**Product**
A mobile cart that stands beside the patient in robotic bladder surgery. It holds the scope and drives two flexible instruments through it.

**Who needs it and why**
- An integrator fits out one hospital's operating rooms and supplies the surgeon's chair that steers the instruments.
- Today an assistant holds the scope by hand through the whole operation.

**Scope**
- Hold 3 kg at the scope, 900 to 1,000 mm above the floor and up to 750 mm ahead of the cart's body.
- Hold still when power fails. Staff must be able to free the scope by hand, without tools.

**Instruments**
- Carry 0.3 kg on each of the two drive units.
- Feed 60 mm, roll 150° each way, bend the tip 80° in two planes and push sideways with 1 N.
- Lose less than 1 mm of feed on reversal.
- Move both units together: 250 mm in height, 150 mm forward, 80° to each side and 15° nose down.
- Everything that touches the instruments is sterile.

**Cart**
- At most 750 mm wide for the site's doors, 1,300 mm high when lowered, and 165 kg.
- IEC 60601-1: stable on a 10° slope in transport and 5° in any working position.
- Someone will step on the scope arm: 250 N must not tip or break it.
- 230 V, 600 W, and 20 minutes without mains.
- Wiped with disinfectant and splashed with saline.

**Must fit**
- A 26 Fr resectoscope with a 14 mm neck and two M8 x 0.75 ports for 3.5 mm instruments.
- The chair's keyed 14-pole push-pull plug, which also carries its stop button.
- An IEC C13 mains cord.

**Business**
- 40 carts a year. This is a premium product, so safety and service come before cost.
- The maker builds machined and sheet-metal equipment. There is no budget for injection or die-casting tools, and few fitters.

# The design

**What the loads ask**

- 3 kg is 29 N. With the upper arm level, the scope is 0.281 m from its hinge: 8.3 N m.
- A 250 N step at the end of the 0.69 m holder puts 173 N m on its root.
- The instruments run in flexible sheaths, so any play there becomes lost feed.

**Decisions**

1. **One cart carries both scope and drives.** A scope arm on the table's rail would be lighter. But then every move of table or cart would bend the sheaths afresh between drives and scope.

2. **Put the weight at the floor.** The chassis is a weldment of S235. Its 12.7 mm base plate lies 60 mm up and weighs about 17 kg. Two ballast plates of 4.7 kg and the battery stand on it. Two 180 mm wheels carry the front and two braked twin castors the rear, 664 mm behind. The front tyres are only 318 mm apart from centre to centre, so that the body stays 360 mm wide. This costs sideways stability, so five more plates of 2.2 kg hang under the castor beam.

3. **Lift the drives on one column.** A 16 x 5 ball screw moves a plate on two size-20 rails, through 300 mm. A ball screw runs back under load, so the motor has a brake.

4. **Reach with a straight slide.** Two folding links of 200 mm would also give 180 mm of stroke. Drawn in from 380 to 200 mm, their elbow would stand √(200² − 100²) = 173 mm to one side, beyond the head's half width of 145 mm. The slide stays in line. Its front lid telescopes under a fixed one, so the boom is covered at any reach.

5. **Give the holder upright axes.** An arm with level shoulder and elbow would need 20 N m for the 3 kg alone at 0.69 m, plus its own weight. With upright axes, bearings carry the weight. A powered post sets the height, and besides it only the last hinge and the ball joint see gravity.

6. **Use one braked joint four times**, for tilt, root, elbow and hinge. A 100:1 strain wave reducer turns a 0.4 N m spring-applied brake into 40 N m. The brake slips before the teeth reach their 70 N m. The joint is hollow for the harness.

7. **Make a fork of the holder's root.** The reducer's bearing takes 215 N m. A step plus the arm's own weight comes close to that. A strap below therefore holds a trunnion 53 mm under the bearing: 173 / 0.053 = 3.3 kN at each cheek, before the arm's own weight.

8. **Let the wire motors roll with the instrument.** Fixed motors would twist five wire drives together at every roll. Five 16 mm gear motors sit on a 17 mm radius in a drum, which a sixth turns through 5:1 gears.

9. **Keep the sterile border at the drum's face.** Five discs pass the drive through a snap-on adapter. Sprung spools in a single-use cassette find their slots as the motors turn. The drape's collar stands still while the adapter turns in it.

10. **Fill the sheath with the shaft.** A 3.5 mm shaft in a 3.8 mm bore loses 0.3 mm times the bend in radians. About 160° of bend costs 0.84 mm.

11. **Open the scope clamp by hand.** After two turns of a thumb nut, bolt and cap fold aside and no part comes loose. Nylon liners insulate the scope from the earthed arm.

**What each axis needs and gets**

- **Lift:** about 40 kg moves (estimate), 390 N. The drive gives 1,500 N at 25 mm/s, which is 38 W from a 150 W motor.
- **Swing:** the crossed roller bearing carries the boom. The brake holds 40 N m, against roughly 9 N m on a 5° slope (25 kg at 0.4 m).
- **Reach:** 200 N needs 200 x 0.004 / 2π = 0.13 N m at the screw, from a 50 W servo.
- **Tilt:** 12 kg even 100 mm off the axis is 12 N m, of 40 N m.
- **Feed:** a 3.3 kg unit at 20° pulls 11 N, of 60 N. The Tr8 x 1.5 screw has 3.8° of lead and locks itself.
- **Roll:** 0.95 N m, of which the seal takes 0.4.
- **Wires:** 0.2 N m on a 5 mm radius pulls 40 N.
- **Post:** 200 N for the scope, hinge and rod. A spring-applied lock holds the rod.

**Bought parts and wiring**

- Motors, reducers, brakes, guides, bearings, supply, battery, computer and safety relay are bought.
- The drives can peak at 31 A and the logic at 5 A. The supply is limited to 20 A, and the battery covers the peaks.
- Both stop buttons, on cart and chair, open the relay that feeds all motors and brakes. Without power the brakes close.
- Harnesses loop inside column and boom, and pass through the hollow swing spindle and holder joints.

**Making 40 a year**

- **Chassis:** laser-cut plate, welded and painted.
- **Joints, links, masts, boom frame:** milled or turned 6061.
- **Plain covers:** 5052 sheet, laser-cut and bent.
- **Side panels, tower cheeks, head top:** vacuum-formed ABS. A panel and its cheek share a tool, so the seam between them follows one surface.
- **Curved or ribbed covers:** PA12 printed from powder, which needs no tool.
- **Handles:** sand-cast A356, with 2° of draft from the parting plane.
- **Cassettes and drive discs:** printed resin.
- **Wrist links:** turned and milled 304. The jaw is hardened 420.

**Assembly and service**

1. Weld and paint the chassis; fit wheels, ballast and battery.
2. Build the lift on the bench and bolt it down.
3. Fit the electronics tray, the holder's bracket and links, then the deck.
4. Fit column, covers, boom, slide and head, threading the harness as each goes on.
5. Fit the motor units, docks, post and scope clamp.
6. Test earth, insulation, stops, brakes and tipping.

For service, the rear cover opens the electronics. The side panels' lower edges are held by magnets. With the lids off and the slide run out, a hatch lifts off the boom's board.

**Check against the brief**

- **3 kg at the scope:** met, if the load's centre is within 170 mm of the ball joint, which holds 5 N m.
- **Scope height and reach:** met, 883 to 1,033 mm with the arm upright, and about 855 mm ahead of the bumper. With the instruments in the scope, the head must be run forward too, as their sheaths don't reach that far from a drawn-in head.
- **0.3 kg on each unit:** met; it is in the feed and tilt sums.
- **Unit travel:** met, 300 mm, 180 mm, ±90° and 20°. With the instruments in the scope, their sheaths allow less unless the scope follows.
- **Feed and roll:** met at the drum, 70 mm and ±180°; the tip's own roll is open, as told below.
- **Tip bend:** ±90° in two planes, but only with the other tip drawn back. Missed when both tips lie side by side. Question to the buyer: is 80° enough with the other tip drawn back?
- **1 N at the tip:** 40 N x 1.25 mm / 31 mm = 1.6 N before friction. To be tested.
- **Lost feed:** 0.84 mm estimated at 160° of bend in the sheath. The scope's port turns the shaft another 37° in a 5.4 mm bore, whose 1.9 mm of play can add 1.9 x 0.646 = 1.23 mm. That makes 2.07 mm: missed. The feed's control makes up the play at each reversal, by amounts measured over the range of bends, and has to come within 1 mm. To be tested.
- **Width:** met, 647 mm with the castors swung outward.
- **Height:** met, about 1,151 mm lowered and level.
- **Mass:** about 158 kg from the parts' volumes and listed weights, without the cables. To be weighed.
- **Slopes:** estimated to tip at 24° with the arms in front, and at 11° with both loaded arms to one side. Without the plates under the castor beam it would be 20° and 9.4°. To be tested.
- **250 N step:** without the plates under the castor beam, and with the arms in front, the cart is estimated to tip at 285 N on a foot 1.0 m ahead of the front axle. With both arms to one side, the slopes above would leave 285 x 1.0 x tan 9.4° / tan 20° = 130 N m. A foot 0.57 m outside the line from front wheel to castor would then tip it at 130 / 0.57 = 228 N, which is too little. The plates weigh 11 kg and hang 0.64 m behind the front axle, 0.24 m inside that line. To one side they add 11 x 9.81 x 0.24 / 0.57 = 45 N, which makes 273 N, a thin margin. A castor swung inward stands 22 mm nearer the middle and cuts it further. That has to be calculated, and the castors moved outward if less than 250 N is left. In front they add 11 x 9.81 x 0.64 / 1.0 = 69 N, which makes 354 N. To be tested. Strength isn't shown: the elbow's bearing sees 250 x 0.34 = 85 N m of its 215 before the arm's own weight, but links, strap and bracket still need their sums.
- **Mains and battery:** 230 V and 600 W met. At its full output of 600 W the supply would draw more than that from the mains. Its output is limited to 20 A, or 480 W, which leaves 120 W for losses; the battery covers 16 A of the peaks. 15 Ah / 25 A is 36 minutes; to be tested. Without mains, peaks of 36 A would exceed the battery's 30 A, so the control must stagger the drives.
- **Holding without power:** every holder axis has a brake or lock that closes without power. To be tested.
- **Release by hand:** to be tested.
- **Sterility:** missed. Docks and cassette rest touch sheath ends and cassettes, but are painted PA12: they need sterile covers, and so does the scope clamp, whose liners are glued in.
- **Splashes:** missed. Vents, the 1 mm gap round the column and the feed slots in the head's top are the main ways in for water. Behind the tower's vents, baffles drain it outside the side frames, and a hood open at the bottom covers the fan's outlet; cooling is to be tested. Gap and slots still need wiping lips. Their section, and their drag on lift and feed, have to be worked out. Disinfectant can craze the acrylic lights and attack paint: the buyer has to name the agent, for a trial on both.
- **Interfaces:** met, with liners for the 14 mm neck, M8 x 0.75 fittings for 3.5 mm shafts, a keyed 14-pole push-pull socket and a C14 inlet.
- **Cost:** not costed.

Two more weak spots remain. The roll drive peaks at 1.9 N m, but the instrument's 2 mm shaft tube yields at about 0.14 N m. The controller therefore measures the drum's drag before each cassette goes on, and allows 0.1 N m more. Whether that rolls the tip at every bend is to be tested. The chin's light board sits in a plastic shell that sheds little heat, so its temperature is to be tested.

The model that follows doesn't have the wiping lips and sterile covers yet. They hold up its release, and so do the open sums for the 250 N step, the tests of the feed's correction and the roll's torque limit, and the buyer's answer on the tip bend.

design.py (build123d, millimetres) builds the pieces and their assembly, and ends with product, the parts list, where each made piece names the folder of its shop programs. Its other words: bodies: what moves as one, the first standing still; joins: how the copies of a body hold; joints: a tree, each at 0 in the pose drawn; stops: copies that meet at the end of a range; couples: gears, screws, belts and cables; rolls: how it runs on the floor; springs: their two ends; cables: drawn only; order: each copy with the way it comes from, and how far; show: about six seconds of the product at work; along: threaded on before the wire is fixed; yearly: how many are made in a year; spec: the ratings, loads, sizes and flows of such a product; drives: what moves each axis; tools: tool points with their payload. Part 1 of 6:

FILE: design.py
"""Positioning cart of an endoluminal surgical robot: lift, boom and head with two motor units, and a scope holder arm."""

import functools
import math
from contextlib import contextmanager
from copy import copy

from build123d import *


# ---------------------------------------------------------------- modelling aids

ADD, CUT, KEEP = Mode.ADD, Mode.SUBTRACT, Mode.INTERSECT
UP, DOWN, REAR, FRONT, FAR, NEAR = (0, 0, 1), (0, 0, -1), (1, 0, 0), (-1, 0, 0), (0, 1, 0), (0, -1, 0)
SIDES = (-1, 1)
HOME, QUARTER, LEAN = Location(), Rot(0, 0, 90), Rot(0, 45, 0)
PITCH = {2: 0.4, 2.5: 0.45, 3: 0.5, 4: 0.7, 5: 0.8, 6: 1, 8: 1.25, 10: 1.5, 12: 1.75}
CLEARANCE = {2: 2.4, 2.9: 3.4, 3: 3.4, 4: 4.5, 4.2: 4.8, 5: 5.5, 6: 6.6, 8: 9, 10: 11}
COUNTERBORE = {2: 4.4, 2.9: 6.5, 3: 6.2, 4: 8, 4.2: 9, 5: 10, 6: 11, 8: 15}


def polar(radius, angle):
    return radius * math.cos(math.radians(angle)), radius * math.sin(math.radians(angle))


def facing(origin, way, x=None):
    """A place whose z axis points that way."""
    return Plane(origin, x or ((0, 1, 0) if abs(way[0]) > 0.9 else (1, 0, 0)), way).location


def across(axis, at):
    """The sketch plane square to an axis. Its coordinates are (y, z), (x, z) or (x, y)."""
    return {"x": Plane((at, 0, 0), FAR, REAR), "y": Plane((0, at, 0), REAR, NEAR), "z": Plane.XY.offset(at)}[axis]


def outline(corners, plane=Plane.XY):
    """A closed sketch through corners (a, b) or (a, b, radius)."""
    spots = [Vector(*c[:2]) for c in corners]
    bends = []
    for k, spot in enumerate(spots):
        radius = corners[k][2] if len(corners[k]) > 2 else 0
        back, on = (spots[k - 1] - spot).normalized(), (spots[(k + 1) % len(spots)] - spot).normalized()
        half = math.radians(back.get_angle(on)) / 2
        run = radius / math.tan(half)
        crown = spot + (back + on).normalized() * (radius / math.sin(half) - radius) if radius else None
        bends.append((spot + back * run, crown, spot + on * run))
    return plane * closed(bends)


def closed(bends):
    """The face within arcs (start, crown, end) that straight lines join; a sharp corner has no crown."""
    edges = []
    for (start, crown, end), following in zip(bends, bends[1:] + bends[:1]):
        if crown is not None:
            edges.append(Edge.make_three_point_arc(start, crown, end))
        if (following[0] - end).length > 1e-6:
            edges.append(Edge.make_line(end, following[0]))
    return Face(Wire(edges))


def oblong(a0, a1, b0, b1, radius=0):
    return [(a0, b0, radius), (a1, b0, radius), (a1, b1, radius), (a0, b1, radius)]


def mirrored(corners):
    """An outline that is symmetric about its first axis, from its upper half."""
    return [*corners, *((c[0], -c[1], *c[2:]) for c in reversed(corners))]


def upright(corners):
    """An outline that is symmetric about its second axis, from its right half."""
    return [*corners, *((-c[0], *c[1:]) for c in reversed(corners))]


def moved_in(corners, by):
    """The outline with each edge moved to its left: by one distance, or one for each edge."""
    by = by if isinstance(by, (list, tuple)) else [by] * len(corners)
    spots, result = [Vector(*c[:2]) for c in corners], []
    for k, spot in enumerate(spots):
        a, b = (spot - spots[k - 1]).normalized(), (spots[(k + 1) % len(spots)] - spot).normalized()
        turn = a.cross(b).Z
        point = spot + (b * by[k - 1] - a * by[k]) / turn
        radius = corners[k][2] if len(corners[k]) > 2 else 0
        result.append((point.X, point.Y, radius and max(radius - math.copysign(1, turn) * (by[k - 1] + by[k]) / 2, 0.5)))
    return result


def strip(path, thickness):
    """The section of a bent sheet that lies to the left of a path (to its right, if negative). A corner's third number is its inside radius."""
    spots, one, other = [Vector(*p[:2]) for p in path], [], []
    ways = [(b - a).normalized() for a, b in zip(spots, spots[1:])]
    for k, spot in enumerate(spots):
        a, b = ways[max(k - 1, 0)], ways[min(k, len(ways) - 1)]
        normal = Vector(-a.Y - b.Y, a.X + b.X) / (1 + a.dot(b))
        radii = (0, 0) if len(path[k]) < 3 else (path[k][2] + abs(thickness), path[k][2])[:: 1 if a.cross(b).Z * thickness > 0 else -1]
        one.append((spot.X, spot.Y, radii[0]))
        other.append((spot.X + normal.X * thickness, spot.Y + normal.Y * thickness, radii[1]))
    return one + other[::-1]


def prisms(axis, outlines, start, end, mode=ADD, at=HOME):
    """Extrudes outlines along an axis, from start to end."""
    way = (at * Pos({"x": REAR, "y": FAR, "z": UP}[axis])).position - at.position
    extrude(Sketch([at * outline(corners, across(axis, min(start, end))) for corners in outlines]), abs(end - start), dir=way, mode=mode)


def prism(axis, corners, *span, **more):
    prisms(axis, [corners], *span, **more)


def block(x0, x1, y0, y1, z0, z1, mode=ADD, radius=0, at=HOME):
    prism("z", oblong(x0, x1, y0, y1, radius), z0, z1, mode, at)


def rounds(where, d, z0, z1, mode=ADD):
    """Bosses or holes along the z axis of each place."""
    with Locations(*(place * Pos(0, 0, (z0 + z1) / 2) for place in (where if isinstance(where, list) else [where]))):
        Cylinder(d / 2, abs(z1 - z0), mode=mode)


def turned(profile, at=HOME, mode=ADD):
    """Revolves a profile of (radius, z) about the z axis."""
    revolve(at * outline(profile, Plane.XZ), Axis.Z.located(at), mode=mode)


def leaning(part, lean):
    """A wide, flat piece as it leans in the printer."""
    with BuildPart() as piece:
        add(lean * part)
    return piece.part


def hexagon(flats, z0, z1, mode=ADD):
    prism("z", [polar(flats / math.sqrt(3), 60 * k) for k in range(6)], z0, z1, mode)


def seat(at, d, depth, lead=0.5):
    """A bore with a lead-in chamfer, sunk from the place's z = 0."""
    turned([(0, 0), (d / 2 + lead, 0), (d / 2, -lead), (d / 2, -depth), (0, -depth)], at, CUT)


def blind(where, d, mouth, floor):
    """Holes that end in the drill's point."""
    for place in where:
        turned([(0, mouth), (d / 2, mouth), (d / 2, floor), (0, floor + math.copysign(0.3 * d, floor - mouth))], place, CUT)


def dowel_slot(at, d, z0, z1):
    """A slot along the place's x axis, in which the second dowel of a pair only clocks the piece."""
    with BuildSketch(Plane(at * Pos(0, 0, z0))) as sketch:
        SlotOverall(d + dowel_travel, d + dowel_play)
    extrude(sketch.sketch, z1 - z0, mode=CUT)


def bow(at, radius, start, end, width, z0, z1, mode=ADD):
    """A round-ended rib or groove along an arc."""
    with BuildSketch(Plane(at * Pos(0, 0, z0))) as sketch:
        SlotArc(Edge.make_circle(radius, start_angle=start, end_angle=end), width)
    extrude(sketch.sketch, z1 - z0, dir=Plane(at).z_dir, mode=mode)


def curved_slot(at, radius, start, end, width, pin, z0, z1):
    """A groove in which a pin swings from one angle to the other, and stops."""
    spare = math.degrees((width - pin) / 2 / radius)
    bow(at, radius, start + spare, end - spare, width, z0, z1, CUT)


def teeth(module, count, z0, z1, backlash=0.06):
    """Involute spur teeth at 20 degrees; the first stands on the x axis."""
    pitch, angle = module * count / 2, math.radians(20)
    base, tip, root = pitch * math.cos(angle), pitch + module, pitch - 1.25 * module
    involute = lambda a: math.tan(a) - a
    half = lambda r: math.degrees((math.pi * module / 2 - backlash) / 2 / pitch + involute(angle) - involute(math.acos(min(base / r, 1))))
    flanks = [[Vector(*polar(r, 360 * k / count + way * half(r)), z0) for r in (root, pitch, tip)[::-way]] for k in range(count) for way in SIDES]
    extrude(closed(flanks), z1 - z0, dir=UP)


class Screws:
    """A set of like screws: where their heads bear, which way these look, and how much lies between head and thread."""

    def __init__(self, kind, d, length, grip, way, points):
        self.kind, self.d, self.length, self.grip = kind, d, length, grip
        self.places = [facing(point, way) for point in points]
        self.name = f"{kind} {'' if kind == 'Tapping screw' else 'M'}{d}x{length}"

    def at(self, place):
        twin = copy(self)
        twin.places = [place * own for own in self.places]
        return twin

    def clear(self, sunk=0, d=None):
        rounds(self.places, d or CLEARANCE[self.d], 0.5, -self.grip - 0.5, CUT)
        if sunk:
            rounds(self.places, COUNTERBORE[self.d], 0, sunk, CUT)

    @property
    def depth(self):
        """How far below the head the full thread runs."""
        reach = self.d + 1 if self.kind == "Spacer" else self.length
        return reach + math.ceil(4 * PITCH[self.d]) / 2

    def tap(self, through=0):
        """Tapped holes, through a wall of that thickness or blind."""
        if through:
            rounds(self.places, self.d, 0.5 - self.grip, -self.grip - through - 0.5, CUT)
        else:
            rounds(self.places, self.d, -self.grip, -self.depth, CUT)
            rounds(self.places, round(self.d - PITCH[self.d], 1), -self.depth, -self.depth - 2 * PITCH[self.d], CUT)

    def boss(self, height, d=None):
        rounds(self.places, d or round(2.6 * self.d), -self.grip, -self.grip - height)

    def pilot(self):
        rounds(self.places, round(0.78 * self.d, 1), -self.grip, -self.length - 1.5, CUT)

    def threads(self, through=0):
        end = self.grip + through if through else self.depth
        return [thread(False, self.d, PITCH[self.d], (p * Pos(0, 0, -self.grip)).position, (p * Pos(0, 0, -end)).position) for p in self.places]

    def topped(self, kind, length, grip):
        """The screws that go into these spacers."""
        twin = Screws(kind, self.d, length, grip, UP, [])
        twin.places = [place * Pos(0, 0, self.length + grip) for place in self.places]
        return twin


def thread(male, d, pitch, start, end):
    return {"male": male, "d": d, "pitch": pitch, "from": [round(v, 3) for v in start], "to": [round(v, 3) for v in end]}


CAP, BUTTON, TAPPING, SPACER, GRUB = "Cap screw", "Button screw", "Tapping screw", "Spacer", "Set screw"

# ---------------------------------------------------------------- sizes

# Stock thicknesses
thin, sheet, gauge, stout, plate, heavy, slab = 1.52, 1.9, 3.04, 4.76, 6.35, 9.53, 12.7
wall = 3  # printed and formed covers
seam_w, seam_depth = 0.9, 0.5
tight, snug = 0.02, 0.01  # of an N7 bearing seat, and of a k5 journal or a small seat
dowel_travel, dowel_play = 1, 0.03  # along and across a dowel's slot

# Wheels
wheel_d, wheel_w, wheel_y, axle_d, disc_d = 180, 42, 138, 20, 152
axle_z = wheel_d / 2
castor_d, castor_x, castor_y, castor_trail, castor_turn = 100, 664, 243, 22, 14

# Chassis
base_z, base_rear, base_y = 60, 590, 133
floor_z = base_z + slab
frame_y, frame_rear, front_x, front_top = 127, 670, -113.5, 495
frame_in = frame_y - plate
beam_z = 125
beam_top = beam_z + slab
bar_w, bar_half, bar_holes = 30, 150, (83, 138)
rear_bars, top_bar_x, deck_bar_run = (215, 540, 840), 640, 390
ballast_x = (335, 555)
rear_ballast_x, rear_ballast_y, rear_ballast_plates = (600, 680), 140, 5
tray_x, tray_z, tray_flange, tray_gap, tray_slot = 545, (260, 800), 30, 5, 3

# Body
nose_x, nose_r, body_y, panel_y, rear_x = -135, 80, 160, 180, 685
panel_front, panel_low, seam_z, tower_z = -52, 170, 645, 960
nose_low, nose_top, grille_y = 115, 503, 52
arch_r, fender_r = 101, 122
deck_slope, tower_foot, tower_x = 4, 475, 495
deck = Pos(-15, 0, 544) * Rot(0, -deck_slope, 0)
skirt_y, skirt_z, wing_x, wing_z = frame_y + 45 + sheet, (46, 168), 500, (110, 167)
washer_d, washer_t = 20, 1.5
back_x = frame_rear + heavy
back_face = back_x + sheet
vent_z, vent_pitch, vent_count, vent_y = 645, 9, 32, (130, 152)
baffle_x, baffle_y, baffle_z = (516, 538), 155, (632, 938)
hood_y, hood_z, hood_depth = 56, (650, 762), 34
handle_y, handle_section, handle_screws_x, handle_screws_z = 255, (34, 44), 611, (728, 782)
handle_nose = 22  # of the spacers that carry the handle through its cover
handle_path = [(611, 683, 20), (812, 830, 60), (822, 1040, 36), (611, 1064, 58)]
stop_at, power_at = (568, 87, tower_z), (571, -87, tower_z)
facet = Pos(-109, 0, 528) * Rot(0, -32, 0)
deck_buttons = [facet * Pos(0, y, 0) for y in (-69, 0, 69)]
console_y, console_slope = 140, 29
screen = Pos(752, 0, 921) * Rot(0, console_slope, 0)

# Column
column_x, column_l, column_w, column_cut = 165, 210, 170, 18
sleeve_z, sleeve_vent_z, plinth_z, collar_z = (305, 768), 746, 568, 582
lift_range = (-50, 250)
# Inside the column
foot_top, mast_top, mast_x, mast_y = 88, 600, (122, 202), (40, 64)
lift_rail_y, lift_rail_z, lift_blocks = 52, (110, 600), (205, 305)
lift_plate_x, lift_plate_z = (232, 252), (146, 750)
lift_plate_y, lift_web_x, foot_y = 76, (150, 250), 90
screw_x, lift_lead, lift_nut_z, lift_arm_z = 178, 5, 304, (314, 342)
thrust_z, gearbox_top, buffer_h = (205, 229), 158, 8
float_z, float_bore = mast_top + 2.5, 19.02  # the screw's upper bearing slides 2.5 each way in the mast cap
limit_z = (lift_blocks[0] + lift_range[0] - 36, lift_blocks[1] + lift_range[1] + 36)  # a block's end comes 3 mm before the buffer
column_top = 770
swing_range, swing_pin_r, swing_pin = 90, 70, 12
ring_top = column_top + 15

# Boom and slide
boom_x, boom_y, boom_z, boom_chin, boom_brow = (-131, 386), 123 + sheet, (772, 856), 804, -56
light_x, light_z = (122, 385), (772, 800)
lid_x, lid_y, lid_z, lid_wall = (91, 181, 400), 131, (857, 893, 897), 2.5
reach_range = (0, 180)
lid_end = lid_x[1] + reach_range[1] + 11  # of the front lid, under the rear one
# Inside the boom
boom_floor, boom_floor_x, boom_wall_y, boom_wall_top = (788, 800), (-100, 378), (92, 108), 838
reach_rail_y, reach_rail_x, reach_blocks = 100, (-40, 375), (200, 330)
slide_z, reach_axis, reach_arm_x, reach_lead = (866, 878), (62, 823), (320, 340), 4
reach_motor_x = reach_arm_x[0] - 22 - reach_range[1] - 10
boom_deck_z, boom_deck_x = boom_floor[1] + 45, (-42, 222, 380)

# Head; its frame lies on the tilt axis, x along the units
tilt, tilt_range, tilt_axis = 9, (0, 20), (-90, 0, 905)
head = Pos(tilt_axis) * Rot(0, -tilt, 0)
head_x, head_y, head_z, head_seam = (-193, 208), 145, (-49, 71), 49.5
facet_x, facet_y, notch_x, notch_y = -145, 100, -152, 96
spine_x, spine_y, spine_top = (-150, -95, 234), 25, 213
spine_seam, spine_light, spine_light_size = 198, Pos(7, 0, spine_top), (40, 22)
dock_x, dock_z, dock_edge, dock_apron = (-270, -232), 112, -274, 2.5
chin_y, chin_face, chin_heel, chin_tail = 119, ((-165, -27), (-188, -73)), (-61, -94), (13, -55)
chin_gap, chin_floor = 4, ((-137, -82), (-92, -50))
# Inside the head
head_plate_z, feed_x, feed_leg, feed_axis, feed_lead = (30, 38), 50, 26, (30, 52), 1.5
feed_motor_l = 70
dock_post_x, dock_post_y, dock_post_top = (spine_x[0] - 0.5, spine_x[0] + 14), 15, 100
spine_way, spine_catches = (-20, 175, 20.5), (-15, 158)  # the opening under the spine, over the head's board
feed_range = (-15, 55)
feed_motor_x = feed_x - feed_leg - 14 + feed_range[0] - 8

# Motor units; their frame lies on the roll axis
unit_y, unit_z = 88, 141
barrel_x, barrel_section, cap_end = (-58, 106), (56, 59, 36), 255
ring_x, drape_x, adapter_x, cassette_x = -75, -90, -98, (-125, -160, -180)
# Inside the units
housing_l, housing_section, drum_d, drum_x = 50, (48, 44, 20), 60, (-86, 20)
drum_wall, drum_nose, drum_groove = 9, 29, (-4, -8)
roll_seat, drum_journal, drum_relief = 78 - snug, drum_d - 0.02, (59.4, -47, -75)  # K6 and g6, both masked from the anodising
wire_count, wire_r, roll_module, roll_teeth, gear_x = 5, 17, 0.8, (90, 18), (9, 16)
roll_r = roll_module * sum(roll_teeth) / 2
unit_base_z = (-housing_section[1] - 6, -housing_section[1])
unit_board = (125, 62)

# Instruments
tool_d, shaft_d, wire_d, tool_y, tool_out, coil_x = 3.5, 2, 0.3, 1.9, 27, (-59, -2.5)
bend_range, bend_joints, jaw_range = 90, 3, 60
wound, lay, wrist_half = 5, 1.25, 1  # how far a wire lies from its spool's axis and from the wrist's, and a link's face from its pin
spool_r, pulley_r, link_range = wound - wire_d / 2, lay - wire_d / 2, bend_range / bend_joints
take_up = 2 * bend_joints * (wrist_half - polar(wrist_half, link_range / 2)[0] + polar(lay, link_range / 2)[1])  # of the pulling wire, in a full bend
spool_range, jaw_ratio = round(math.degrees(take_up / wound), 1), wound / lay
sheath_d, sheath_bore, sheath_socket = 5, 3.8, 12
port_d, port_l, port_thread, port_floor, septum_t, septum_gap, fitting_l = 10, 22, (8, 0.75), 14, 1.5, 1.25, 14

# Scope holder
root_x, link_l, link_w, link_angle = -315, (350, 340), (76, 60), (234, 139.5)
root_range, elbow_range, hinge_range, post_range = 100, 150, 90, (-25, 125)
bracket_z, bracket_y, bracket_waist, bracket_recess = (192, 258), 42, 30, (-195, 208)
link1_z, link2_z, link_seam = (199, 246), (247, 265, 299), 1.7
post_d, post_top, post_seam, rod_d, rod_z, lock_z = 60, 460, 385, 36, (265, 560), 415
post_foot_z, post_foot_offset = 200, 28
hinge_z, hinge_turn, arm_lean, arm_d, arm_l, scope_z, scope_turn = 627, -8, 7, 38, 243, 906, -14
# Inside the holder
hub_r, joint_depth, reducer_room, brake_room, web_z = 38, 47, 71, 65, (-28.5, -18)
reducer_ratio, reducer_d, reducer_z, spline_d, spline_z = 100, 70, (-12.5, 4), 50, -19.5  # strain wave reducer, size 14
rotor_d, rotor_bore, rotor_flats, rotor_end, rotor_groove, rotor_ring_t = 15, 11.5, 14, -39.5, 14.2, 0.5
joint_bearings, rotor_seat, guide_head, guide_top = (web_z[0] + 4, web_z[0]), 21 - snug, 20, reducer_z[1] + 2.5
brake_d, brake_l, brake_disc_r, brake_disc_z = 48, 13, 17.5, (-38.5, -36.5)
stop_r, stop_w, stop_arc, stop_floor, stop_ring_z = 31, 5, 8, -22, reducer_z[0] - 2  # the stop lug reaches that many degrees to each side
trunnion_d, trunnion_flange, bush_d, strap_t, strap_x = 20, 3, 22, 8, (-251, -178)
post_teeth, post_lead = (36, 30), 2
post_motor_r = sum(post_teeth) / 2
light_board, light_holes = (170, 12), 80
power_board, joint_board = (160, 100), (70, 34)

# ---------------------------------------------------------------- frames

link1 = Pos(root_x, 0, 0) * Rot(0, 0, link_angle[0])
link2 = Pos((link1 * Pos(link_l[0], 0, 0)).position) * Rot(0, 0, link_angle[1])
post = link2 * Pos(link_l[1], 0, 0) * Rot(0, 0, 180)
rod_top = Pos(post.position) * Rot(0, 0, hinge_turn)
hinge = rod_top * facing((0, -20, hinge_z), NEAR, DOWN)
knuckle = hinge * Rot(0, 0, 180 + arm_lean)
arm = knuckle * facing((0, 0, 13), REAR, UP)
wrist = Pos((arm * Pos(0, 0, arm_l)).position) * Rot(0, 0, scope_turn)
scope_rise = round(scope_z - wrist.position.Z)
scope = wrist * Pos(0, 0, scope_rise)
tilt_joint = facing((tilt_axis[0], 22, tilt_axis[2]), FAR)
tilt_lug = facing((0, 22, 0), FAR)
column = Pos(column_x, 0, 0)
AXIAL = facing((0, 0, 0), REAR)  # lays a round piece's z along x

# ---------------------------------------------------------------- screws
# Screws, set screws, dowels and threaded noses in the axles, joints and drives are set with medium thread-locker

deck_screws = Screws(BUTTON, 5, 16, sheet + wall, UP, [(0, s * bar_holes[0], 0) for s in SIDES]).at(deck)
deck_rear_screws = Screws(BUTTON, 5, 12, sheet, UP, [(deck_bar_run, s * bar_holes[1], 0) for s in SIDES]).at(deck)
tower_screws = Screws(BUTTON, 5, 12, sheet, UP, [(top_bar_x, s * bar_holes[1], tower_z) for s in SIDES])
back_screws = Screws(BUTTON, 5, 12, sheet, REAR, [(back_face, s * bar_holes[1], z) for s in SIDES for z in rear_bars[::2]])
ballast_screws = Screws(CAP, 8, 35, 2 * slab, UP, [(ballast_x[0] + 14, 0, floor_z + 2 * slab), (ballast_x[1] - 14, 0, floor_z + 2 * slab)])
rear_ballast_screws = Screws(CAP, 8, 80, rear_ballast_plates * slab, DOWN, [(sum(rear_ballast_x) / 2, s * 108, beam_z - rear_ballast_plates * slab) for s in SIDES])
battery_screws = Screws(CAP, 5, 12, 3, UP, [(sum(ballast_x) / 2 + x, s * 95, floor_z + 2 * slab + 3) for x in (-60, 60) for s in SIDES])
axle_screws = {s: Screws(CAP, 10, 25, plate, (0, -s, 0), [(0, s * frame_in, axle_z)]) for s in SIDES}
panel_spacers = {s: Screws(SPACER, 5, 50, 0, (0, s, 0), [(68, s * frame_y, 510), (401, s * frame_y, 528)]) for s in SIDES}
panel_posts = {s: [facing((x, s * frame_y, 200), (0, s, 0)) for x in (240, 530)] for s in SIDES}
panel_screws = {s: panel_spacers[s].topped(BUTTON, 10, wall) for s in SIDES}
skirt_spacers = {s: Screws(SPACER, 5, 45, 0, (0, s, 0), [(141, s * frame_y, 143), (393, s * frame_y, 143)]) for s in SIDES}
skirt_screws = {s: skirt_spacers[s].topped(BUTTON, 12, sheet + washer_t) for s in SIDES}
nose_spacers = {s: Screws(SPACER, 5, 20, 0, FRONT, [(front_x, s * 69, 141)]) for s in SIDES}
nose_screws = {s: nose_spacers[s].topped(BUTTON, 10, thin) for s in SIDES}
nose_tab_screws = {s: Screws(BUTTON, 4, 10, thin, FRONT, [(front_x - thin, s * 41, z) for z in (310, 475)]) for s in SIDES}
louvre_screws = Screws(CAP, 4, 16, 8, FRONT, [(front_x - 8, 0, z) for z in (278, 485)])
kick_screws = Screws(CAP, 4, 16, 8, FRONT, [(front_x - 8, s * 36, 176) for s in SIDES])
bumper_screws = Screws(BUTTON, 5, 40, 31, FRONT, [(front_x - 31, s * 88, 88) for s in SIDES])
wing_screws = {s: Screws(TAPPING, 4.2, 25, slab, DOWN, [(612, s * 165, beam_z), (665, s * 150, beam_z)]) for s in SIDES}
handle_screws = {s: Screws(CAP, 8, 130, handle_y - handle_section[1] / 2 - frame_in, (0, -s, 0), [(handle_screws_x, s * frame_in, z) for z in handle_screws_z]) for s in SIDES}
tray_screws = {s: Screws(BUTTON, 4, 12, plate + sheet, (0, s, 0), [(tray_x - 18, s * frame_y, z) for z in (tray_z[0] + 30, tray_z[1] - 30)]) for s in SIDES}
baffle_screws = {s: Screws(BUTTON, 4, 6, thin, (0, s, 0), [(529, s * (frame_y + thin), z) for z in (665, 905)]) for s in SIDES}
supply_z, computer_z, board_z, relay_z = 335, 475, 620, 740
tray_back = tray_x - sheet
cleat_places = [Pos(0, 0, at.position.Z) for at in tray_screws[1].places]
cleat_screws = Screws(BUTTON, 4, 8, 2 * sheet, REAR, [(tray_x, frame_in - 18, -20)])
supply_screws = Screws(BUTTON, 4, 8, sheet, FRONT, [(tray_back, s * 80, supply_z + z) for s in SIDES for z in (-30, 30)])
computer_screws = Screws(BUTTON, 4, 8, sheet, FRONT, [(tray_back, s * 50, computer_z + z) for s in SIDES for z in (-50, 50)])
relay_screws = Screws(BUTTON, 4, 8, sheet, FRONT, [(tray_back, 0, relay_z + z) for z in (-35, 35)])
power_holes = [(a * (power_board[0] / 2 - 5), b * (power_board[1] / 2 - 5)) for a in SIDES for b in SIDES]
power_place = facing((tray_back + 10, 0, board_z), REAR)
power_screws = Screws(CAP, 3, 6, 1.6, UP, [(*p, 1.6) for p in power_holes]).at(power_place)
fan_z, inlet_at = 700, (-70, 268)
hood_screws = Screws(TAPPING, 2.9, 13, sheet, FRONT, [(back_x, s * (hood_y - 7), fan_z) for s in SIDES])
fan_screws = Screws(BUTTON, 4, 10, sheet, REAR, [(back_face, a * 35.75, fan_z + b * 35.75) for a in SIDES for b in SIDES])
power_plugs = {"supply": (50, -38), "computer": (20, -38), "relay": (24, 38), "fan": (-20, 22), "lift": (-58, -8), "arm": (58, -8), "holder": (-50, -38)}
wall_plug_at = (705, -95, 440)
inlet_face = facing((back_x, *inlet_at), REAR)
earth_screws = Screws(CAP, 5, 8, 1, FAR, [(560, 1 - frame_in, 148)])  # the paint is masked under both earth lugs
cover_earth = Screws(BUTTON, 5, 12, sheet, REAR, [(back_face, inlet_at[0] + 50, inlet_at[1] - 15)])
screen_hole = facing((back_x, 0, 905), REAR)
console_socket = facing((back_face, 70, inlet_at[1]), REAR)
inlet_screws = Screws(BUTTON, 3, 6, sheet, REAR, [(back_face, inlet_at[0] + s * 22, inlet_at[1]) for s in SIDES])
console_screws = Screws(TAPPING, 4.2, 13, sheet, FRONT, [(back_x, s * 105, z) for s in SIDES for z in (878, 936)])
hook_screws = Screws(TAPPING, 4.2, 13, sheet, FRONT, [(back_x, -138, z) for z in (480, 610)])
plinth_screws = Screws(TAPPING, 2.9, 9.5, sheet, DOWN, [(x, s * 96, -sheet) for x in (90, 190) for s in SIDES]).at(deck)
collar_screws = Screws(TAPPING, 2.9, 9.5, 3, UP, [(column_x + x, s * y, plinth_z + 3) for s in SIDES for x, y in (*((e * 112, y) for e in SIDES for y in (9, 62)), *((x, 92.5) for x in (-70, 0, 70)))])

foot_screws = Screws(CAP, 8, 25, foot_top - floor_z, UP, [(x, s * foot_y, foot_top) for x in (105, 150, 195, 240) for s in SIDES])
foot_dowels = [Pos(172, s * foot_y, floor_z - 10) for s in SIDES]
mast_dowels = {s: [Pos(x, s * lift_rail_y, foot_top - 10) for x in (170, 150)] for s in SIDES}
cap_dowels = [Pos(156, s * lift_rail_y, mast_top - 10) for s in SIDES]
thrust_dowels = {s: facing((screw_x, s * (mast_y[0] - 8), sum(thrust_z) / 2), (0, s, 0)) for s in SIDES}
mast_screws = Screws(CAP, 8, 25, foot_top - floor_z - 8.5, DOWN, [(x, s * lift_rail_y, floor_z + 8.5) for x in (136, 184) for s in SIDES])
gearbox_screws = Screws(CAP, 5, 16, foot_top - floor_z - 6, DOWN, [(screw_x + a * 20, b * 20, floor_z + 6) for a in SIDES for b in SIDES])
thrust_screws = {s: Screws(CAP, 6, 25, 17, (0, s, 0), [(screw_x + x, s * (mast_y[1] - 7), sum(thrust_z) / 2) for x in (-12, 12)]) for s in SIDES}
retainer_screws = Screws(CAP, 4, 10, gauge, UP, [(screw_x, s * 21, thrust_z[1] + gauge) for s in SIDES])
cap_screws = Screws(CAP, 6, 20, 10, UP, [(x, s * lift_rail_y, mast_top + 10) for x in (136, 176) for s in SIDES])
lift_rail_holes = (135, 255, 375, 495, 555)
lift_rail_screws = {s: Screws(CAP, 5, 20, 9, REAR, [(mast_x[1] + 9, s * lift_rail_y, z) for z in lift_rail_holes]) for s in SIDES}
lift_block_holes = Screws(CAP, 5, 20, 14.5, UP, [(a * 18, b * 16, 44.5) for a in SIDES for b in SIDES])
lift_block_places = [facing((mast_x[1], s * lift_rail_y, z), REAR, UP) for s in SIDES for z in lift_blocks]
lift_nut_screws = Screws(CAP, 5, 35, lift_arm_z[1] - lift_arm_z[0], UP, [(*polar(19, a), lift_arm_z[1]) for a in (45, 135, 225, 315)])
lift_arm_screws = Screws(CAP, 6, 25, 13, REAR, [(lift_plate_x[1] - 7, s * 15, sum(lift_arm_z) / 2) for s in SIDES])
coupling_screws = Screws(GRUB, 5, 6, 0, FRONT, [(-11.5, 0, gearbox_top + 11), (-10.5, 0, gearbox_top + 37)])
lift_web_screws = {s: Screws(BUTTON, 5, 12, gauge, (0, s, 0), [(sum(lift_plate_x) / 2, s * (lift_plate_y + gauge), z) for z in range(205, 750, 100)]) for s in SIDES}
sensor_holes = Screws(CAP, 2, 10, 6, UP, [(0, s * 5.5, 6) for s in SIDES])
limit_places = [facing((mast_x[1] - 9, -mast_y[1], z), NEAR) for z in limit_z]
top_screws = Screws(CAP, 8, 30, 11, UP, [(sum(lift_plate_x) / 2, y, column_top - 9) for y in (-56, -22, 22, 56)])
sleeve_screws = {s: Screws(BUTTON, 4, 10, sheet, (0, s, 0), [(column_x + x, s * column_w / 2, 758) for x in (-64, 0, 64)]) for s in SIDES}
low_seam_screws, seam_screws = ({e: Screws(BUTTON, 3, 5, sheet, (e, 0, 0), [(column_x + e * column_l / 2, s * 7, z) for s in SIDES]) for e in SIDES} for z in (312, 646))
ring_screws = Screws(CAP, 5, 20, 9.5, UP, [(*polar(52.5, 22.5 + 45 * k), column_top + 9.5) for k in range(8)])
swing_screws = Screws(CAP, 5, 20, 9.5, UP, [(*polar(32.5, 22.5 + 45 * k), ring_top + 9.5) for k in range(8)])
swing_brake_z, swing_brake_top, swing_hub_top = lift_plate_z[1] - 28, lift_plate_z[1] + 2, lift_plate_z[1] + 13
spindle_d, spindle_flat, spindle_top = 34, 15.5, ring_top - 2
swing_hub_screws = Screws(GRUB, 6, 8, 0, FRONT, [(-spindle_flat - 8, 0, swing_hub_top - 5)])
swing_brake_screws = Screws(CAP, 5, 40, swing_brake_top - swing_brake_z, DOWN, [(*polar(37, a), swing_brake_z) for a in (0, 120, 240)])
swing_sensor = facing((-25, 0, swing_brake_z), DOWN)
spindle_screws = Screws(CAP, 4, 25, boom_floor[1] - spindle_top, UP, [(*polar(23, 90 * k), boom_floor[1]) for k in range(4)])

wall_screws = {s: Screws(CAP, 5, 16, 6.5, DOWN, [(x, s * reach_rail_y, boom_floor[0] + 5.5) for x in (-50, 90, 230, 350)]) for s in SIDES}
reach_rail_holes = range(-15, reach_rail_x[1], 60)  # HGR15 rail
reach_rail_screws = {s: Screws(CAP, 4, 20, 9.5, UP, [(x, s * reach_rail_y, boom_wall_top + 9.5) for x in reach_rail_holes]) for s in SIDES}
reach_block_holes = Screws(CAP, 4, 12, 7.5, UP, [(a * 13, b * 13, 35.5) for a in SIDES for b in SIDES])
reach_block_places = [Pos(x, s * reach_rail_y, boom_wall_top) for s in SIDES for x in reach_blocks]
reach_stand_screws = [Screws(CAP, 4, 16, 7.5, DOWN, [(x + 5, reach_axis[0] + s * 13, boom_floor[0] + 4.5) for s in SIDES]) for x in (reach_motor_x, reach_arm_x[1])]
reach_motor_holes = Screws(CAP, 3, 12, 6.5, UP, [(*polar(15.5, a), 6.5) for a in (0, 90, 180)])
reach_place = facing((reach_motor_x, *reach_axis), REAR)
reach_arm_screws = Screws(CAP, 4, 16, 7.5, UP, [(x, reach_axis[0], slide_z[1] - 4.5) for x in (reach_arm_x[0] + 5, reach_arm_x[1] - 5)])
boom_spacers = {s: Screws(SPACER, 5, 15, 0, (0, s, 0), [(-75, s * boom_wall_y[1], 794), (362, s * boom_wall_y[1], 821)]) for s in SIDES}
boom_screws = {s: boom_spacers[s].topped(BUTTON, 8, sheet) for s in SIDES}
boom_deck_spacers = Screws(SPACER, 5, 45, 0, UP, [(*p, boom_floor[1]) for p in ((-20, -74), (-20, 25), (208, -74), (200, 41))])
hatch_spacers = Screws(SPACER, 5, 45, 0, UP, [(*p, boom_floor[1]) for p in ((240, -74), (240, 41), (362, -74), (362, 25))])
boom_deck_screws, hatch_screws = (spacers.topped(BUTTON, 8, thin) for spacers in (boom_deck_spacers, hatch_spacers))
boom_nose_screws = Screws(CAP, 3, 16, 10, FRONT, [(boom_floor_x[0] - 10, s * 79, sum(boom_floor) / 2) for s in SIDES])
boom_tail_screws = Screws(TAPPING, 2.9, 19, 12, DOWN, [(370, y, boom_floor[0]) for y in (-40, 0)])
light_screws = Screws(CAP, 3, 6, 1.6, UP, [(s * light_holes, 0, 1.6) for s in SIDES])
boom_lights = {s: facing((250, s * boom_wall_y[1], sum(boom_floor) / 2), (0, s, 0)) for s in SIDES}
tail_screws = Screws(CAP, 6, 30, 18, UP, [(tilt_axis[0] + x, y, slide_z[1] + 18) for x in (58, 92) for y in (-13, 10)])
front_lid_screws = {s: Screws(BUTTON, 3, 8, sheet, (0, s, 0), [(x, s * lid_y, sum(slide_z) / 2) for x in (112, 126)]) for s in SIDES}
lid_pins = [facing((lid_end - 16, s * (lid_y - 10), sum(slide_z) / 2), (0, s, 0)) for s in SIDES]
rear_lid_screws = Screws(TAPPING, 2.9, 13, lid_wall, UP, [(boom_x[1] - 6, s * 25, lid_z[2]) for s in SIDES])

plate_low, plate_top = head_plate_z
lug_screws = Screws(CAP, 6, 20, 8, UP, [(s * 49, 33, plate_top) for s in SIDES])
feed_rail_holes = (10, 90, 130)
feed_rail_screws = {s: Screws(CAP, 3, 12, 5.5, UP, [(x, s * unit_y, plate_top + 5.5) for x in feed_rail_holes]) for s in SIDES}
feed_block_holes = Screws(CAP, 3, 10, 6, UP, [(a * 12.5, b * 12.5, 22) for a in SIDES for b in SIDES])
feed_places = {s: Pos(feed_x, s * unit_y, plate_top) * Rot(0, 0, 90 + 90 * s) for s in SIDES}
feed_stands = {s: Pos(feed_motor_x, s * (unit_y - feed_axis[0]), plate_top) for s in SIDES}
feed_stand_screws = Screws(CAP, 3, 12, 8, DOWN, [(4, s * 9, -8) for s in SIDES])
feed_motor_place = facing((0, 0, feed_axis[1] - plate_top), REAR)
motor22_holes = Screws(CAP, 2, 8, 4, UP, [(s * 8.5, 0, 4) for s in SIDES])
feed_stops = {s: Pos(feed_x + feed_leg + feed_range[1] + 3, s * (unit_y - feed_axis[0] - 7), plate_low) for s in SIDES}
home_places = {s: Pos(feed_x - feed_leg - 12, s * (unit_y + 22), plate_top) * Rot(0, 0, 90) for s in SIDES}
cheek_spacers = {s: Screws(SPACER, 4, 10, 0, UP, [(x, s * 128, plate_top) for x in (-110, 165)]) for s in SIDES}
cheek_screws = {s: cheek_spacers[s].topped(BUTTON, 6, thin) for s in SIDES}
top_spacers = Screws(SPACER, 4, 30, 0, UP, [(x, s * unit_y, plate_top) for x in (-40, 175) for s in SIDES])
head_top_screws = top_spacers.topped(BUTTON, 10, wall)
head_front_screws = Screws(CAP, 4, 12, 4, UP, [(-141, s * 60, plate_top + 4) for s in SIDES])
chin_screws = Screws(TAPPING, 4.2, 19, 8, UP, [(x, s * 100, plate_top) for x in (-125, -80) for s in SIDES])
chin_light = Pos(-150, 0, -66) * Rot(0, 0, 90)
chin_light_screws = Screws(TAPPING, 2.9, 9.5, 1.6, UP, [(s * light_holes, 0, 1.6) for s in SIDES]).at(chin_light)
mast_head_screws = Screws(TAPPING, 2.9, 13, wall, DOWN, [(-122, s * (spine_y - 5), head_z[1] - wall) for s in SIDES])
rest_screws = Screws(TAPPING, 2.9, 13, wall, DOWN, [(-116, s * 9, spine_top - wall) for s in SIDES])
dock_post_screws = Screws(CAP, 5, 16, 8, DOWN, [(spine_x[0] + 7, s * 8, plate_low) for s in SIDES])
dock_arm_screws = Screws(BUTTON, 5, 12, stout, FRONT, [(dock_post_x[0] - stout, s * 8, 86) for s in SIDES])
dock_screws = Screws(TAPPING, 2.9, 13, stout, DOWN, [(11, 0, -stout)])
dock_front_screws = Screws(CAP, 3, 8, dock_apron, FRONT, [(dock_edge - sum(dock_x) / 2 - dock_apron, 0, -stout / 2)])
dock_places = {s: Pos(sum(dock_x) / 2, s * unit_y, dock_z) for s in SIDES}

unit_corners = [(a * 32, b * 31) for a in SIDES for b in SIDES]
housing_screws = Screws(CAP, 4, 12, 6, DOWN, [(x, s * 22, unit_base_z[0]) for x in (-33, -17) for s in SIDES])
leg_screws = Screws(CAP, 4, 16, 6, UP, [(feed_x + s * 15, 0, unit_base_z[1]) for s in SIDES])
ring_front_screws = Screws(CAP, 3, 40, 34, FRONT, [(-housing_l - 34, *p) for p in unit_corners])
roll_spacers = Screws(SPACER, 3, 20, 0, REAR, [(0, *p) for p in unit_corners if p[1] > 0])
roll_plate_screws = roll_spacers.topped(CAP, 8, gauge)
roll_motor = facing((20 + gauge, 0, roll_r), FRONT)
motor16_holes = Screws(CAP, 2, 10, 7, UP, [(0, s * 6.5, 7) for s in SIDES])
roll_motor_screws = Screws(CAP, 2, 6, gauge, UP, [(0, s * 6.5, gauge) for s in SIDES])
drum = facing((drum_x[0], 0, 0), FRONT, NEAR)  # z points forward from the drum's face
wire_motors = [Rot(0, 0, 360 * k / wire_count) * Pos(0, wire_r, -drum_wall) for k in range(wire_count)]
adapter_pin = Pos(*polar(23, 54), -5)
roll_sensor = Pos(gear_x[1] + 10, 0, unit_base_z[1]) * Rot(0, 0, 180)
dog_screws = Screws(GRUB, 2, 3, 0, REAR, [(4, 0, 3)])
roll_pinion_screws = Screws(GRUB, 2, 3, 0, REAR, [(4, 0, 5.3)])
gear_screws = Screws(GRUB, 3, 4, 0, REAR, [(drum_d / 2 + 4, 0, 5.5)])
unit_board_place = Pos(102, 0, unit_base_z[1] + 15)
unit_board_holes = [(x, s * 25) for x in (-57, 18) for s in SIDES]
unit_board_spacers = Screws(SPACER, 3, 15, 0, UP, [(*p, -15) for p in unit_board_holes]).at(unit_board_place)
unit_board_screws = unit_board_spacers.topped(CAP, 6, 1.6)
barrel_screws = Screws(CAP, 3, 16, 11, UP, [(-25, s * 18, housing_section[1] + 11) for s in SIDES])
cap_end_screws = Screws(TAPPING, 2.9, 9.5, 2.5, UP, [(barrel_x[1] - 6, s * 15, barrel_section[1]) for s in SIDES])

reducer_screws = Screws(CAP, 3, 25, reducer_z[1] - stop_ring_z, DOWN, [(*polar(32, 22.5 + 45 * k), stop_ring_z) for k in range(8)])
spline_screws = Screws(CAP, 3, 12, 5.5, DOWN, [(*polar(22, 22.5 + 45 * k), spline_z - 5.5) for k in range(8)])
brake_screws = Screws(CAP, 2, 16, 10.5, DOWN, [(*polar(21, 45 + 90 * k), web_z[0] - 10.5) for k in range(4)])
encoder_place = facing((0, 28, web_z[0]), DOWN)
encoder_screws = Screws(CAP, 2, 10, 6, DOWN, [(*polar(26.3, 90 + s * 12), web_z[0] - 6) for s in SIDES])
trunnion_screws = Screws(CAP, 2, 8, trunnion_flange, DOWN, [(*polar(35.25, 30 + 60 * k), -joint_depth - trunnion_flange) for k in range(6)])
strap_screws = Screws(BUTTON, 5, 20, strap_t, DOWN, [(x, s * 15, bracket_z[0] - strap_t) for x in strap_x for s in SIDES])
strap_dowels = [Pos(x, 0, bracket_z[0] - strap_t) for x in strap_x]
bracket_screws = Screws(CAP, 8, 25, heavy, REAR, [(front_x + heavy, s * 32, z) for s in SIDES for z in (206, 238)])
lid_studs = [facing((x, y, bracket_z[1] + thin), DOWN) for x, y in ((-230, 12), (-152, -12))]
link1_screws = Screws(BUTTON, 3, 10, gauge, DOWN, [(x, s * 27, link1_z[0] - gauge) for x in (41, link_l[0] - 41) for s in SIDES])
link2_screws = Screws(BUTTON, 3, 8, thin, DOWN, [(x, s * 24.5, link2_z[1] - thin) for x in (62, 265) for s in SIDES])
link_light = Pos(135, 0, link2_z[2] - 12.6)
link_light_screws = Screws(CAP, 3, 6, 1.6, DOWN, [(s * light_holes, 0, 0) for s in SIDES]).at(link_light)
post_web, post_screw_sink = post_foot_z + 14, 16
post_screws = Screws(CAP, 4, 80, link2_z[2] - post_web - post_screw_sink, DOWN, [(*polar(24, a), post_web + post_screw_sink) for a in (55, 135, 225, 305)])
post_lid_screws = Screws(BUTTON, 3, 8, sheet, DOWN, [(43, s * 20, post_foot_z - sheet) for s in SIDES])
post_motor = facing((post_motor_r, 0, post_web + 4), DOWN, FAR)
post_pinion = Pos(post_motor_r, 0, 0) * Rot(0, 0, 5.5 * 360 / post_teeth[1])
post_pinion_screws = Screws(GRUB, 3, 4, 0, REAR, [(5.5, 0, post_foot_z + 11)])
post_flat = Rot(0, 0, 150)
post_gear_screws = Screws(GRUB, 3, 4, 0, REAR, [(6.5, 0, post_foot_z + 11)]).at(post_flat)
rod_head_screws = Screws(CAP, 4, 20, 13, DOWN, [(s * 20, 0, hinge_z - 53) for s in SIDES])
rod_screws = [Screws(BUTTON, 5, 10, 3.3, REAR, [(rod_d / 2 - 0.7, 0, rod_z[1] - 11)]).at(Rot(0, 0, turn)) for turn in (90, 180)]
lead_hole = facing((rod_d / 2, 0, rod_z[1] - 32), REAR)  # for the pod buttons
pod_screws = Screws(BUTTON, 3, 10, 3, FAR, [(0, post_d / 2, rod_z[1] + 5)])
pod_face = Rot(0, 0, 22) * Pos(0, -44, 555) * Rot(32, 0, 0)
pod_buttons = [pod_face * Pos(s * 14, 0, 0) for s in SIDES]
hinge_cap_screws = Screws(CAP, 2, 6, 2.5, DOWN, [(*polar(35.25, a), -joint_depth - 2.5) for a in (60, 180, 300)])
arm_lock_screws = [Screws(BUTTON, 4, 12, 6, REAR, [(16.5, 0, 78)]).at(Rot(0, 0, turn)) for turn in (0, -90)]
joint_board_holes = [(s * 27.5, 0) for s in SIDES]
joint_plugs = {"in": (0, -11.5), **{f"{name} {k}": (s * x, y) for k, s in enumerate(SIDES, 1) for name, x, y in (("out", 17.2, -11.5), ("light", 30, -12), ("joint", 6.2, 12.8), ("motor", 21.7, 12.8))}}
servo_plugs = {"in": (54, 0), "roll": (-48, 12), "key 1": (28, -24), "key 2": (6, 24), "motor 6": (30, 24), **{f"motor {k + 1}": (13 * k - 46, -24) for k in range(wire_count)}}
light_plug = (71, 0)
joint_board_screws = Screws(CAP, 3, 6, 1.6, UP, [(*p, 1.6) for p in joint_board_holes])
joint_board_spacers = Screws(SPACER, 3, 10, 0, UP, [(*p, -10) for p in joint_board_holes])
boom_board = Pos(245, 0, boom_floor[1] + 10) * Rot(0, 0, 90)
head_board = Pos(74, 0, plate_top + 10)
inner_board = Pos(link_l[0] / 2, 0, link1_z[1] - 13) * Rot(180, 0, 0)
outer_board = Pos(258, 0, link2_z[2] - 11) * Rot(180, 0, 0)

# ---------------------------------------------------------------- chassis: one weldment


def on_deck(run, depth):
    spot = (deck * Pos(run, 0, -depth)).position
    return spot.X, spot.Z


def make_base_plate():
    with BuildPart() as piece:
        prism("z", mirrored([(front_x - 6, base_y, 22), (-22, base_y), (-16, frame_y), (16, frame_y), (22, base_y), (base_rear + 6, base_y, 8)]), base_z, floor_z)
        block(-75, 60, -80, 80, base_z, floor_z, CUT, 20)  # air inlet
        rounds(gearbox_screws.places, 14, 0, 20, CUT)  # to unbolt the lift motor from below
        foot_screws.tap(slab)
        ballast_screws.tap(slab)
        rounds(foot_dowels, 6, -3, 11, CUT)
    return piece.part


def make_side_frame():
    under = sheet + heavy
    top = tower_z - under
    with BuildPart() as piece:
        prism("y", [(front_x + 5, floor_z), (base_rear, floor_z), (base_rear, beam_top), (frame_rear, beam_top), (frame_rear, top), (tower_x + 14, top, 8), (*on_deck(505, under), 12),
                    on_deck(20, under), on_deck(20, under + wall), (*on_deck(-45, under + wall), 8), (front_x + 5, front_top, 8)], frame_in, frame_y)
        for window in (oblong(-72, 225, 162, 485, 30), oblong(255, 505, 162, 505, 30), oblong(555, 640, 175, 690, 25), oblong(545, 640, 820, 918, 25)):
            prism("y", window, frame_in, frame_y, CUT)
        for screws in (panel_spacers, skirt_spacers, baffle_screws):
            screws[1].tap(plate)
        earth_screws.at(Pos(0, frame_y + frame_in, 0)).tap(plate)
        for screws in (axle_screws, handle_screws, tray_screws):
            screws[1].clear()
    return piece.part


def make_front_plate():
    with BuildPart() as piece:
        prism("x", oblong(-frame_in, frame_in, floor_z, front_top), front_x, front_x + heavy)
        for window in (oblong(-26, 26, 295, 468, 12), oblong(60, 105, 170, 470, 15), oblong(-105, -60, 170, 470, 15), oblong(-45, 45, 100, 158, 15)):
            prism("x", window, front_x, front_x + heavy, CUT)
        rounds(facing((front_x, 0, bracket_z[1] - 4), REAR), 14, 0, heavy, CUT)  # holder harness
        bracket_screws.clear()
        for screws in (louvre_screws, kick_screws, bumper_screws, *nose_spacers.values(), *nose_tab_screws.values()):
            screws.tap(heavy)
    return piece.part

def make_castor_beam():
    with BuildPart() as piece:
        prism("z", mirrored([(base_rear, 175, 20), (castor_x - 16, castor_y + 24, 15), (castor_x + 24, castor_y + 24, 15), (back_x + 2, 150, 40)][::-1])[::-1], beam_z, beam_top)
        block(base_rear + 25, back_x - 25, -95, 95, beam_z, beam_top, CUT, 15)
        rounds([Pos(castor_x, s * castor_y) for s in SIDES], 12.5, beam_z, beam_top, CUT)  # M12 castor stems
        for s in SIDES:
            wing_screws[s].clear()
        rear_ballast_screws.tap(slab)
    return piece.part


def make_cross_bar():
    with BuildPart() as piece:
        block(-bar_w / 2, bar_w / 2, -bar_half, bar_half, -heavy, 0, radius=5)
        rounds([Pos(0, s * y) for y in bar_holes for s in SIDES], 5, -heavy, 0, CUT)
    return piece.part


def make_ballast_plate():
    with BuildPart() as piece:
        block(*ballast_x, -108, 108, floor_z + slab, floor_z + 2 * slab, radius=10)
        ballast_screws.clear()
        battery_screws.tap(slab)
    return piece.part


def make_rear_ballast_plate():
    """Five of them hang under the castor beam, between the castors."""
    with BuildPart() as piece:
        block(*rear_ballast_x, -rear_ballast_y, rear_ballast_y, beam_z - slab, beam_z, radius=10)
        rear_ballast_screws.clear()
    return piece.part


# ---------------------------------------------------------------- wheels; z points outward from the side frame

hub_l, tyre_in = 42, wheel_y - frame_y
tyre_out = tyre_in + wheel_w
rim_r = 68


def make_axle():
    r = axle_d / 2 - 0.01
    with BuildPart() as piece:
        turned([(0, 0.3), (r - 0.5, 0.3), (r, 0.8), (r, hub_l), (13.5, hub_l), (13.5, hub_l + 2.5), (13, hub_l + 3), (0, hub_l + 3)])
        rounds(HOME, 10, 0, 24, CUT)
        rounds(HOME, 8.5, 24, 28, CUT)
    return piece.part


def make_wheel():
    r = wheel_d / 2
    with BuildPart() as piece:
        turned([(18, tyre_in + 2), (28, tyre_in + 2), (30, tyre_in + 12), (rim_r, tyre_in + 12), (rim_r, tyre_in), (r, tyre_in, 9), (r, tyre_out, 9), (rim_r, tyre_out), (rim_r, tyre_out - 12),
                (rim_r + 1, tyre_out - 12), (rim_r + 1, tyre_out - 20), (30, tyre_out - 20), (28, hub_l - 1), (18, hub_l - 1), (18, 32), (20, 32), (20, 22), (18, 22)])
    return piece.part


def make_wheel_core():
    with BuildPart() as piece:
        turned([(axle_d / 2, 0), (17.95, 0), (17.95, 22.05), (19.95, 22.05), (19.95, 31.95), (17.95, 31.95), (17.95, hub_l), (axle_d / 2, hub_l)])
    return piece.part


def make_wheel_disc():
    r, root, hook = disc_d / 2, rim_r - 0.1, tyre_out - 12.1
    with BuildPart() as piece:
        turned([(root - 1.6, tyre_out + 1), (root, tyre_out + 1), (root, hook), (root + 0.6, hook), (root + 0.6, hook - 1), (root - 0.6, hook - 4), (root - 1.6, hook - 4)])  # snap tongues
        prism("z", [polar(r + 20 if k % 4 in (1, 2) else 20, 90 * (k // 4) + (8, 8, 82, 82)[k % 4]) for k in range(16)], 0, tyre_out + 2, CUT)
        turned([(0, tyre_out + 2), (root - 3, tyre_out + 0.5), (root - 3, tyre_out), (r, tyre_out), (r - 1, tyre_out + 3, 2), (r / 2, tyre_out + 4.5, 300), (0, tyre_out + 4.5)])
        block(-r + 7, -r + 10, -9, 9, tyre_out + 2, tyre_out + 5, CUT, 1.2)  # prising notch
    return piece.part


def make_castor_stem():
    with BuildPart() as piece:
        turned([(0, beam_z - 40), (9, beam_z - 40), (9, beam_z - 34), (7, beam_z - 34), (7, beam_z - 12), (19, beam_z - 12), (19, beam_z), (6, beam_z), (6, beam_z + 30), (0, beam_z + 30)])
    return piece.part


castor_axle = facing((-castor_trail, 0, castor_d / 2), NEAR)


def make_castor_body():
    with BuildPart() as piece:
        rounds(castor_axle, castor_d - 8, -19, 19)
        rounds(HOME, 38, castor_d / 2, beam_z - 12.05)
        rounds(castor_axle, 12, -35, 35)
        for s in SIDES:
            rounds(castor_axle, 18, s * 32, s * 35)
        turned([(0, beam_z - 40.05), (9.05, beam_z - 40.05), (9.05, beam_z - 33.95), (7.05, beam_z - 33.95), (7.05, beam_z), (0, beam_z)], mode=CUT)
    return piece.part


def make_castor_wheel():
    with BuildPart() as piece:
        turned([(6.05, 20), (castor_d / 2, 20, 5), (castor_d / 2, 40, 5), (39, 40), (39, 36), (9.5, 36), (9.5, 31.95), (6.05, 31.95)])
    return piece.part


def make_castor_cap():
    with BuildPart() as piece:
        turned([(0, 36), (39, 36), (39, 41, 1.5), (31, 41), (29, 39.5), (0, 41)])
    return piece.part


# ---------------------------------------------------------------- skirt


def nose_plan(grow=0, rear=panel_front - 1):
    return mirrored([(nose_x - grow, body_y + grow, nose_r + grow), (rear, body_y + grow)])


def make_bumper():
    def section(z, front, side):
        return outline(mirrored([(front, side, 84), (0, side)]), across("z", z))

    rows = [(skirt_z[0], -132, 152), (78, -150, 164), (106, -150, 164), (nose_low - 1, -144, 163)]
    axle = facing((0, 0, axle_z), NEAR)
    with BuildPart() as fender:
        prism("z", nose_plan(3, 0), nose_low - 4, axle_z + fender_r)
        rounds(axle, 2 * fender_r, -panel_y, panel_y, KEEP)
    with BuildPart() as piece:
        loft([section(*row) for row in rows], ruled=True)
        loft([section(min(z, nose_low - 4), front + wall, side - wall) for z, front, side in rows], ruled=True, mode=CUT)
        add(fender.part)
        prism("z", nose_plan(-2, 0), nose_low - 5, axle_z + fender_r, CUT)
        rounds(bumper_screws.places, 15, -bumper_screws.grip, 1)
        block(panel_front - 1, 1, -panel_y, panel_y, 0, 300, CUT)
        rounds(axle, wheel_d + 12, -panel_y, panel_y, CUT)
        bumper_screws.clear(10)
    return piece.part


@functools.cache
def side_skirt():
    low, high = skirt_z
    with BuildPart() as piece:
        prism("x", strip([(skirt_y, high), (skirt_y, low, 10), (base_y + 4, low)], -sheet), 58, 600)
        rounds(facing((0, 0, axle_z), FAR), wheel_d + 16, skirt_y - 3, panel_y, CUT)
        prism("y", oblong(50, wheel_d / 2 + 8, 0, axle_z), 0, panel_y, CUT)
        prism("y", [(wing_x - 1, high), (wing_x - 1, wing_z[0] - 1), (600, wing_z[0] - 1), (560, low + 22), (560, 0), (610, 0), (610, high)], 0, panel_y, CUT)
        prisms("y", [oblong(x, x + 4, low + 22, low + 34, 1.9) for x in range(277, 400, 12)], skirt_y - 3, panel_y, CUT)
        skirt_screws[1].clear()
    return piece.part


def make_far_skirt():
    return side_skirt()


def make_near_skirt():
    return mirror(side_skirt(), Plane.XZ)


wing_leans = {s: Rot(0, 35, 0) * Rot(0, 0, -55 * s) for s in SIDES}


@functools.cache
def wing():
    low, high = wing_z
    plan = [(wing_x - 20, -20), (742, -20), (742, 105, 25), (693, 135, 30), (712, 285, 40), (640, 285, 45), (555, skirt_y, 100), (wing_x - 20, skirt_y)]
    with BuildPart() as piece:
        prism("z", plan, low, high)
        fillet(piece.edges().group_by(Axis.Z)[-1].filter_by(lambda edge: edge.center().X > wing_x and edge.center().Y > 0 or abs(edge.center().Y - skirt_y) < 0.1), 5)
        prism("z", moved_in(plan, wall), low, high - wall, CUT)
        block(wing_x, 750, 0.3, 300, low, high, KEEP)
        block(wing_x, frame_rear + 2, 0, frame_y + 2, low, high, CUT)
        wing_screws[1].boss(high - beam_top - 1)
        wing_screws[1].pilot()
    return piece.part


def make_far_wing():
    return leaning(wing(), wing_leans[1])


def make_near_wing():
    return leaning(mirror(wing(), Plane.XZ), wing_leans[-1])


# ---------------------------------------------------------------- nose


@functools.cache
def nose_cheek():
    tab = front_x - thin
    side = nose_x + nose_r
    with BuildLine() as corner:
        CenterArc((side, body_y - nose_r), nose_r, 90, 90)
    skin = Face.extrude(Pos(0, 0, 60) * corner.edge(), (0, 0, 200))
    arch = Solid.make_cylinder(fender_r + 2, 200, Plane((0, 0, axle_z), z_dir=FAR))
    with BuildPart() as piece:
        prism("z", strip([(tab, 31), (tab, grille_y, 2), (nose_x, grille_y, 2), (nose_x, body_y, nose_r - thin), (panel_front - 1, body_y)], -thin), nose_low, nose_top - 0.5)
        block(nose_x + 10, front_x, 0, grille_y + thin, nose_low, 295, CUT)
        thicken((skin & arch).faces()[0], 3, both=True, mode=CUT)  # wheel arch, cut square to the sheet
        block(side, 0, 150, panel_y, nose_low, axle_z + math.sqrt((fender_r + 2) ** 2 - side**2), CUT)
        nose_screws[1].clear()
        nose_tab_screws[1].clear()
    return piece.part


def make_far_nose_cheek():
    return nose_cheek()


def make_near_nose_cheek():
    return mirror(nose_cheek(), Plane.XZ)


def make_louvre():
    low, high, pitch, face, half = bracket_z[1] + 3, nose_top - 1, 10.5, nose_x + 2, grille_y - 0.5
    with BuildPart() as piece:
        block(face, face + 13, -half, half, low, high)
        block(face, face + 13, 2 - half, half - 2, low + 28, high - 2, CUT)
        block(face + wall, face + 13, 2 - half, half - 2, low + 2, low + 26, CUT)
        slats = [low + 30 + pitch * k for k in range(20)]
        prisms("y", [[(face, z), (face, z + 2.2), (face + 10, z + 9.2), (face + 10, z + 7)] for z in slats], -half, half)
        rounds(louvre_screws.places, 11, -louvre_screws.grip, front_x - louvre_screws.grip - face)
        louvre_screws.clear(15)
    return piece.part


def make_kick_panel():
    high, face, half = bracket_z[0] - 1, nose_x + 2, grille_y - 0.5
    with BuildPart() as piece:
        block(face, face + 4, -half, half, nose_low, high)
        prisms("x", [oblong(3 - half, half - 3, z, z + 2.5) for z in range(nose_low + 4, nose_low + 54, 5)], face, face + 1.5, CUT)
        rounds(kick_screws.places, 12, -kick_screws.grip, front_x - kick_screws.grip - face)
        kick_screws.clear(15)
    return piece.part
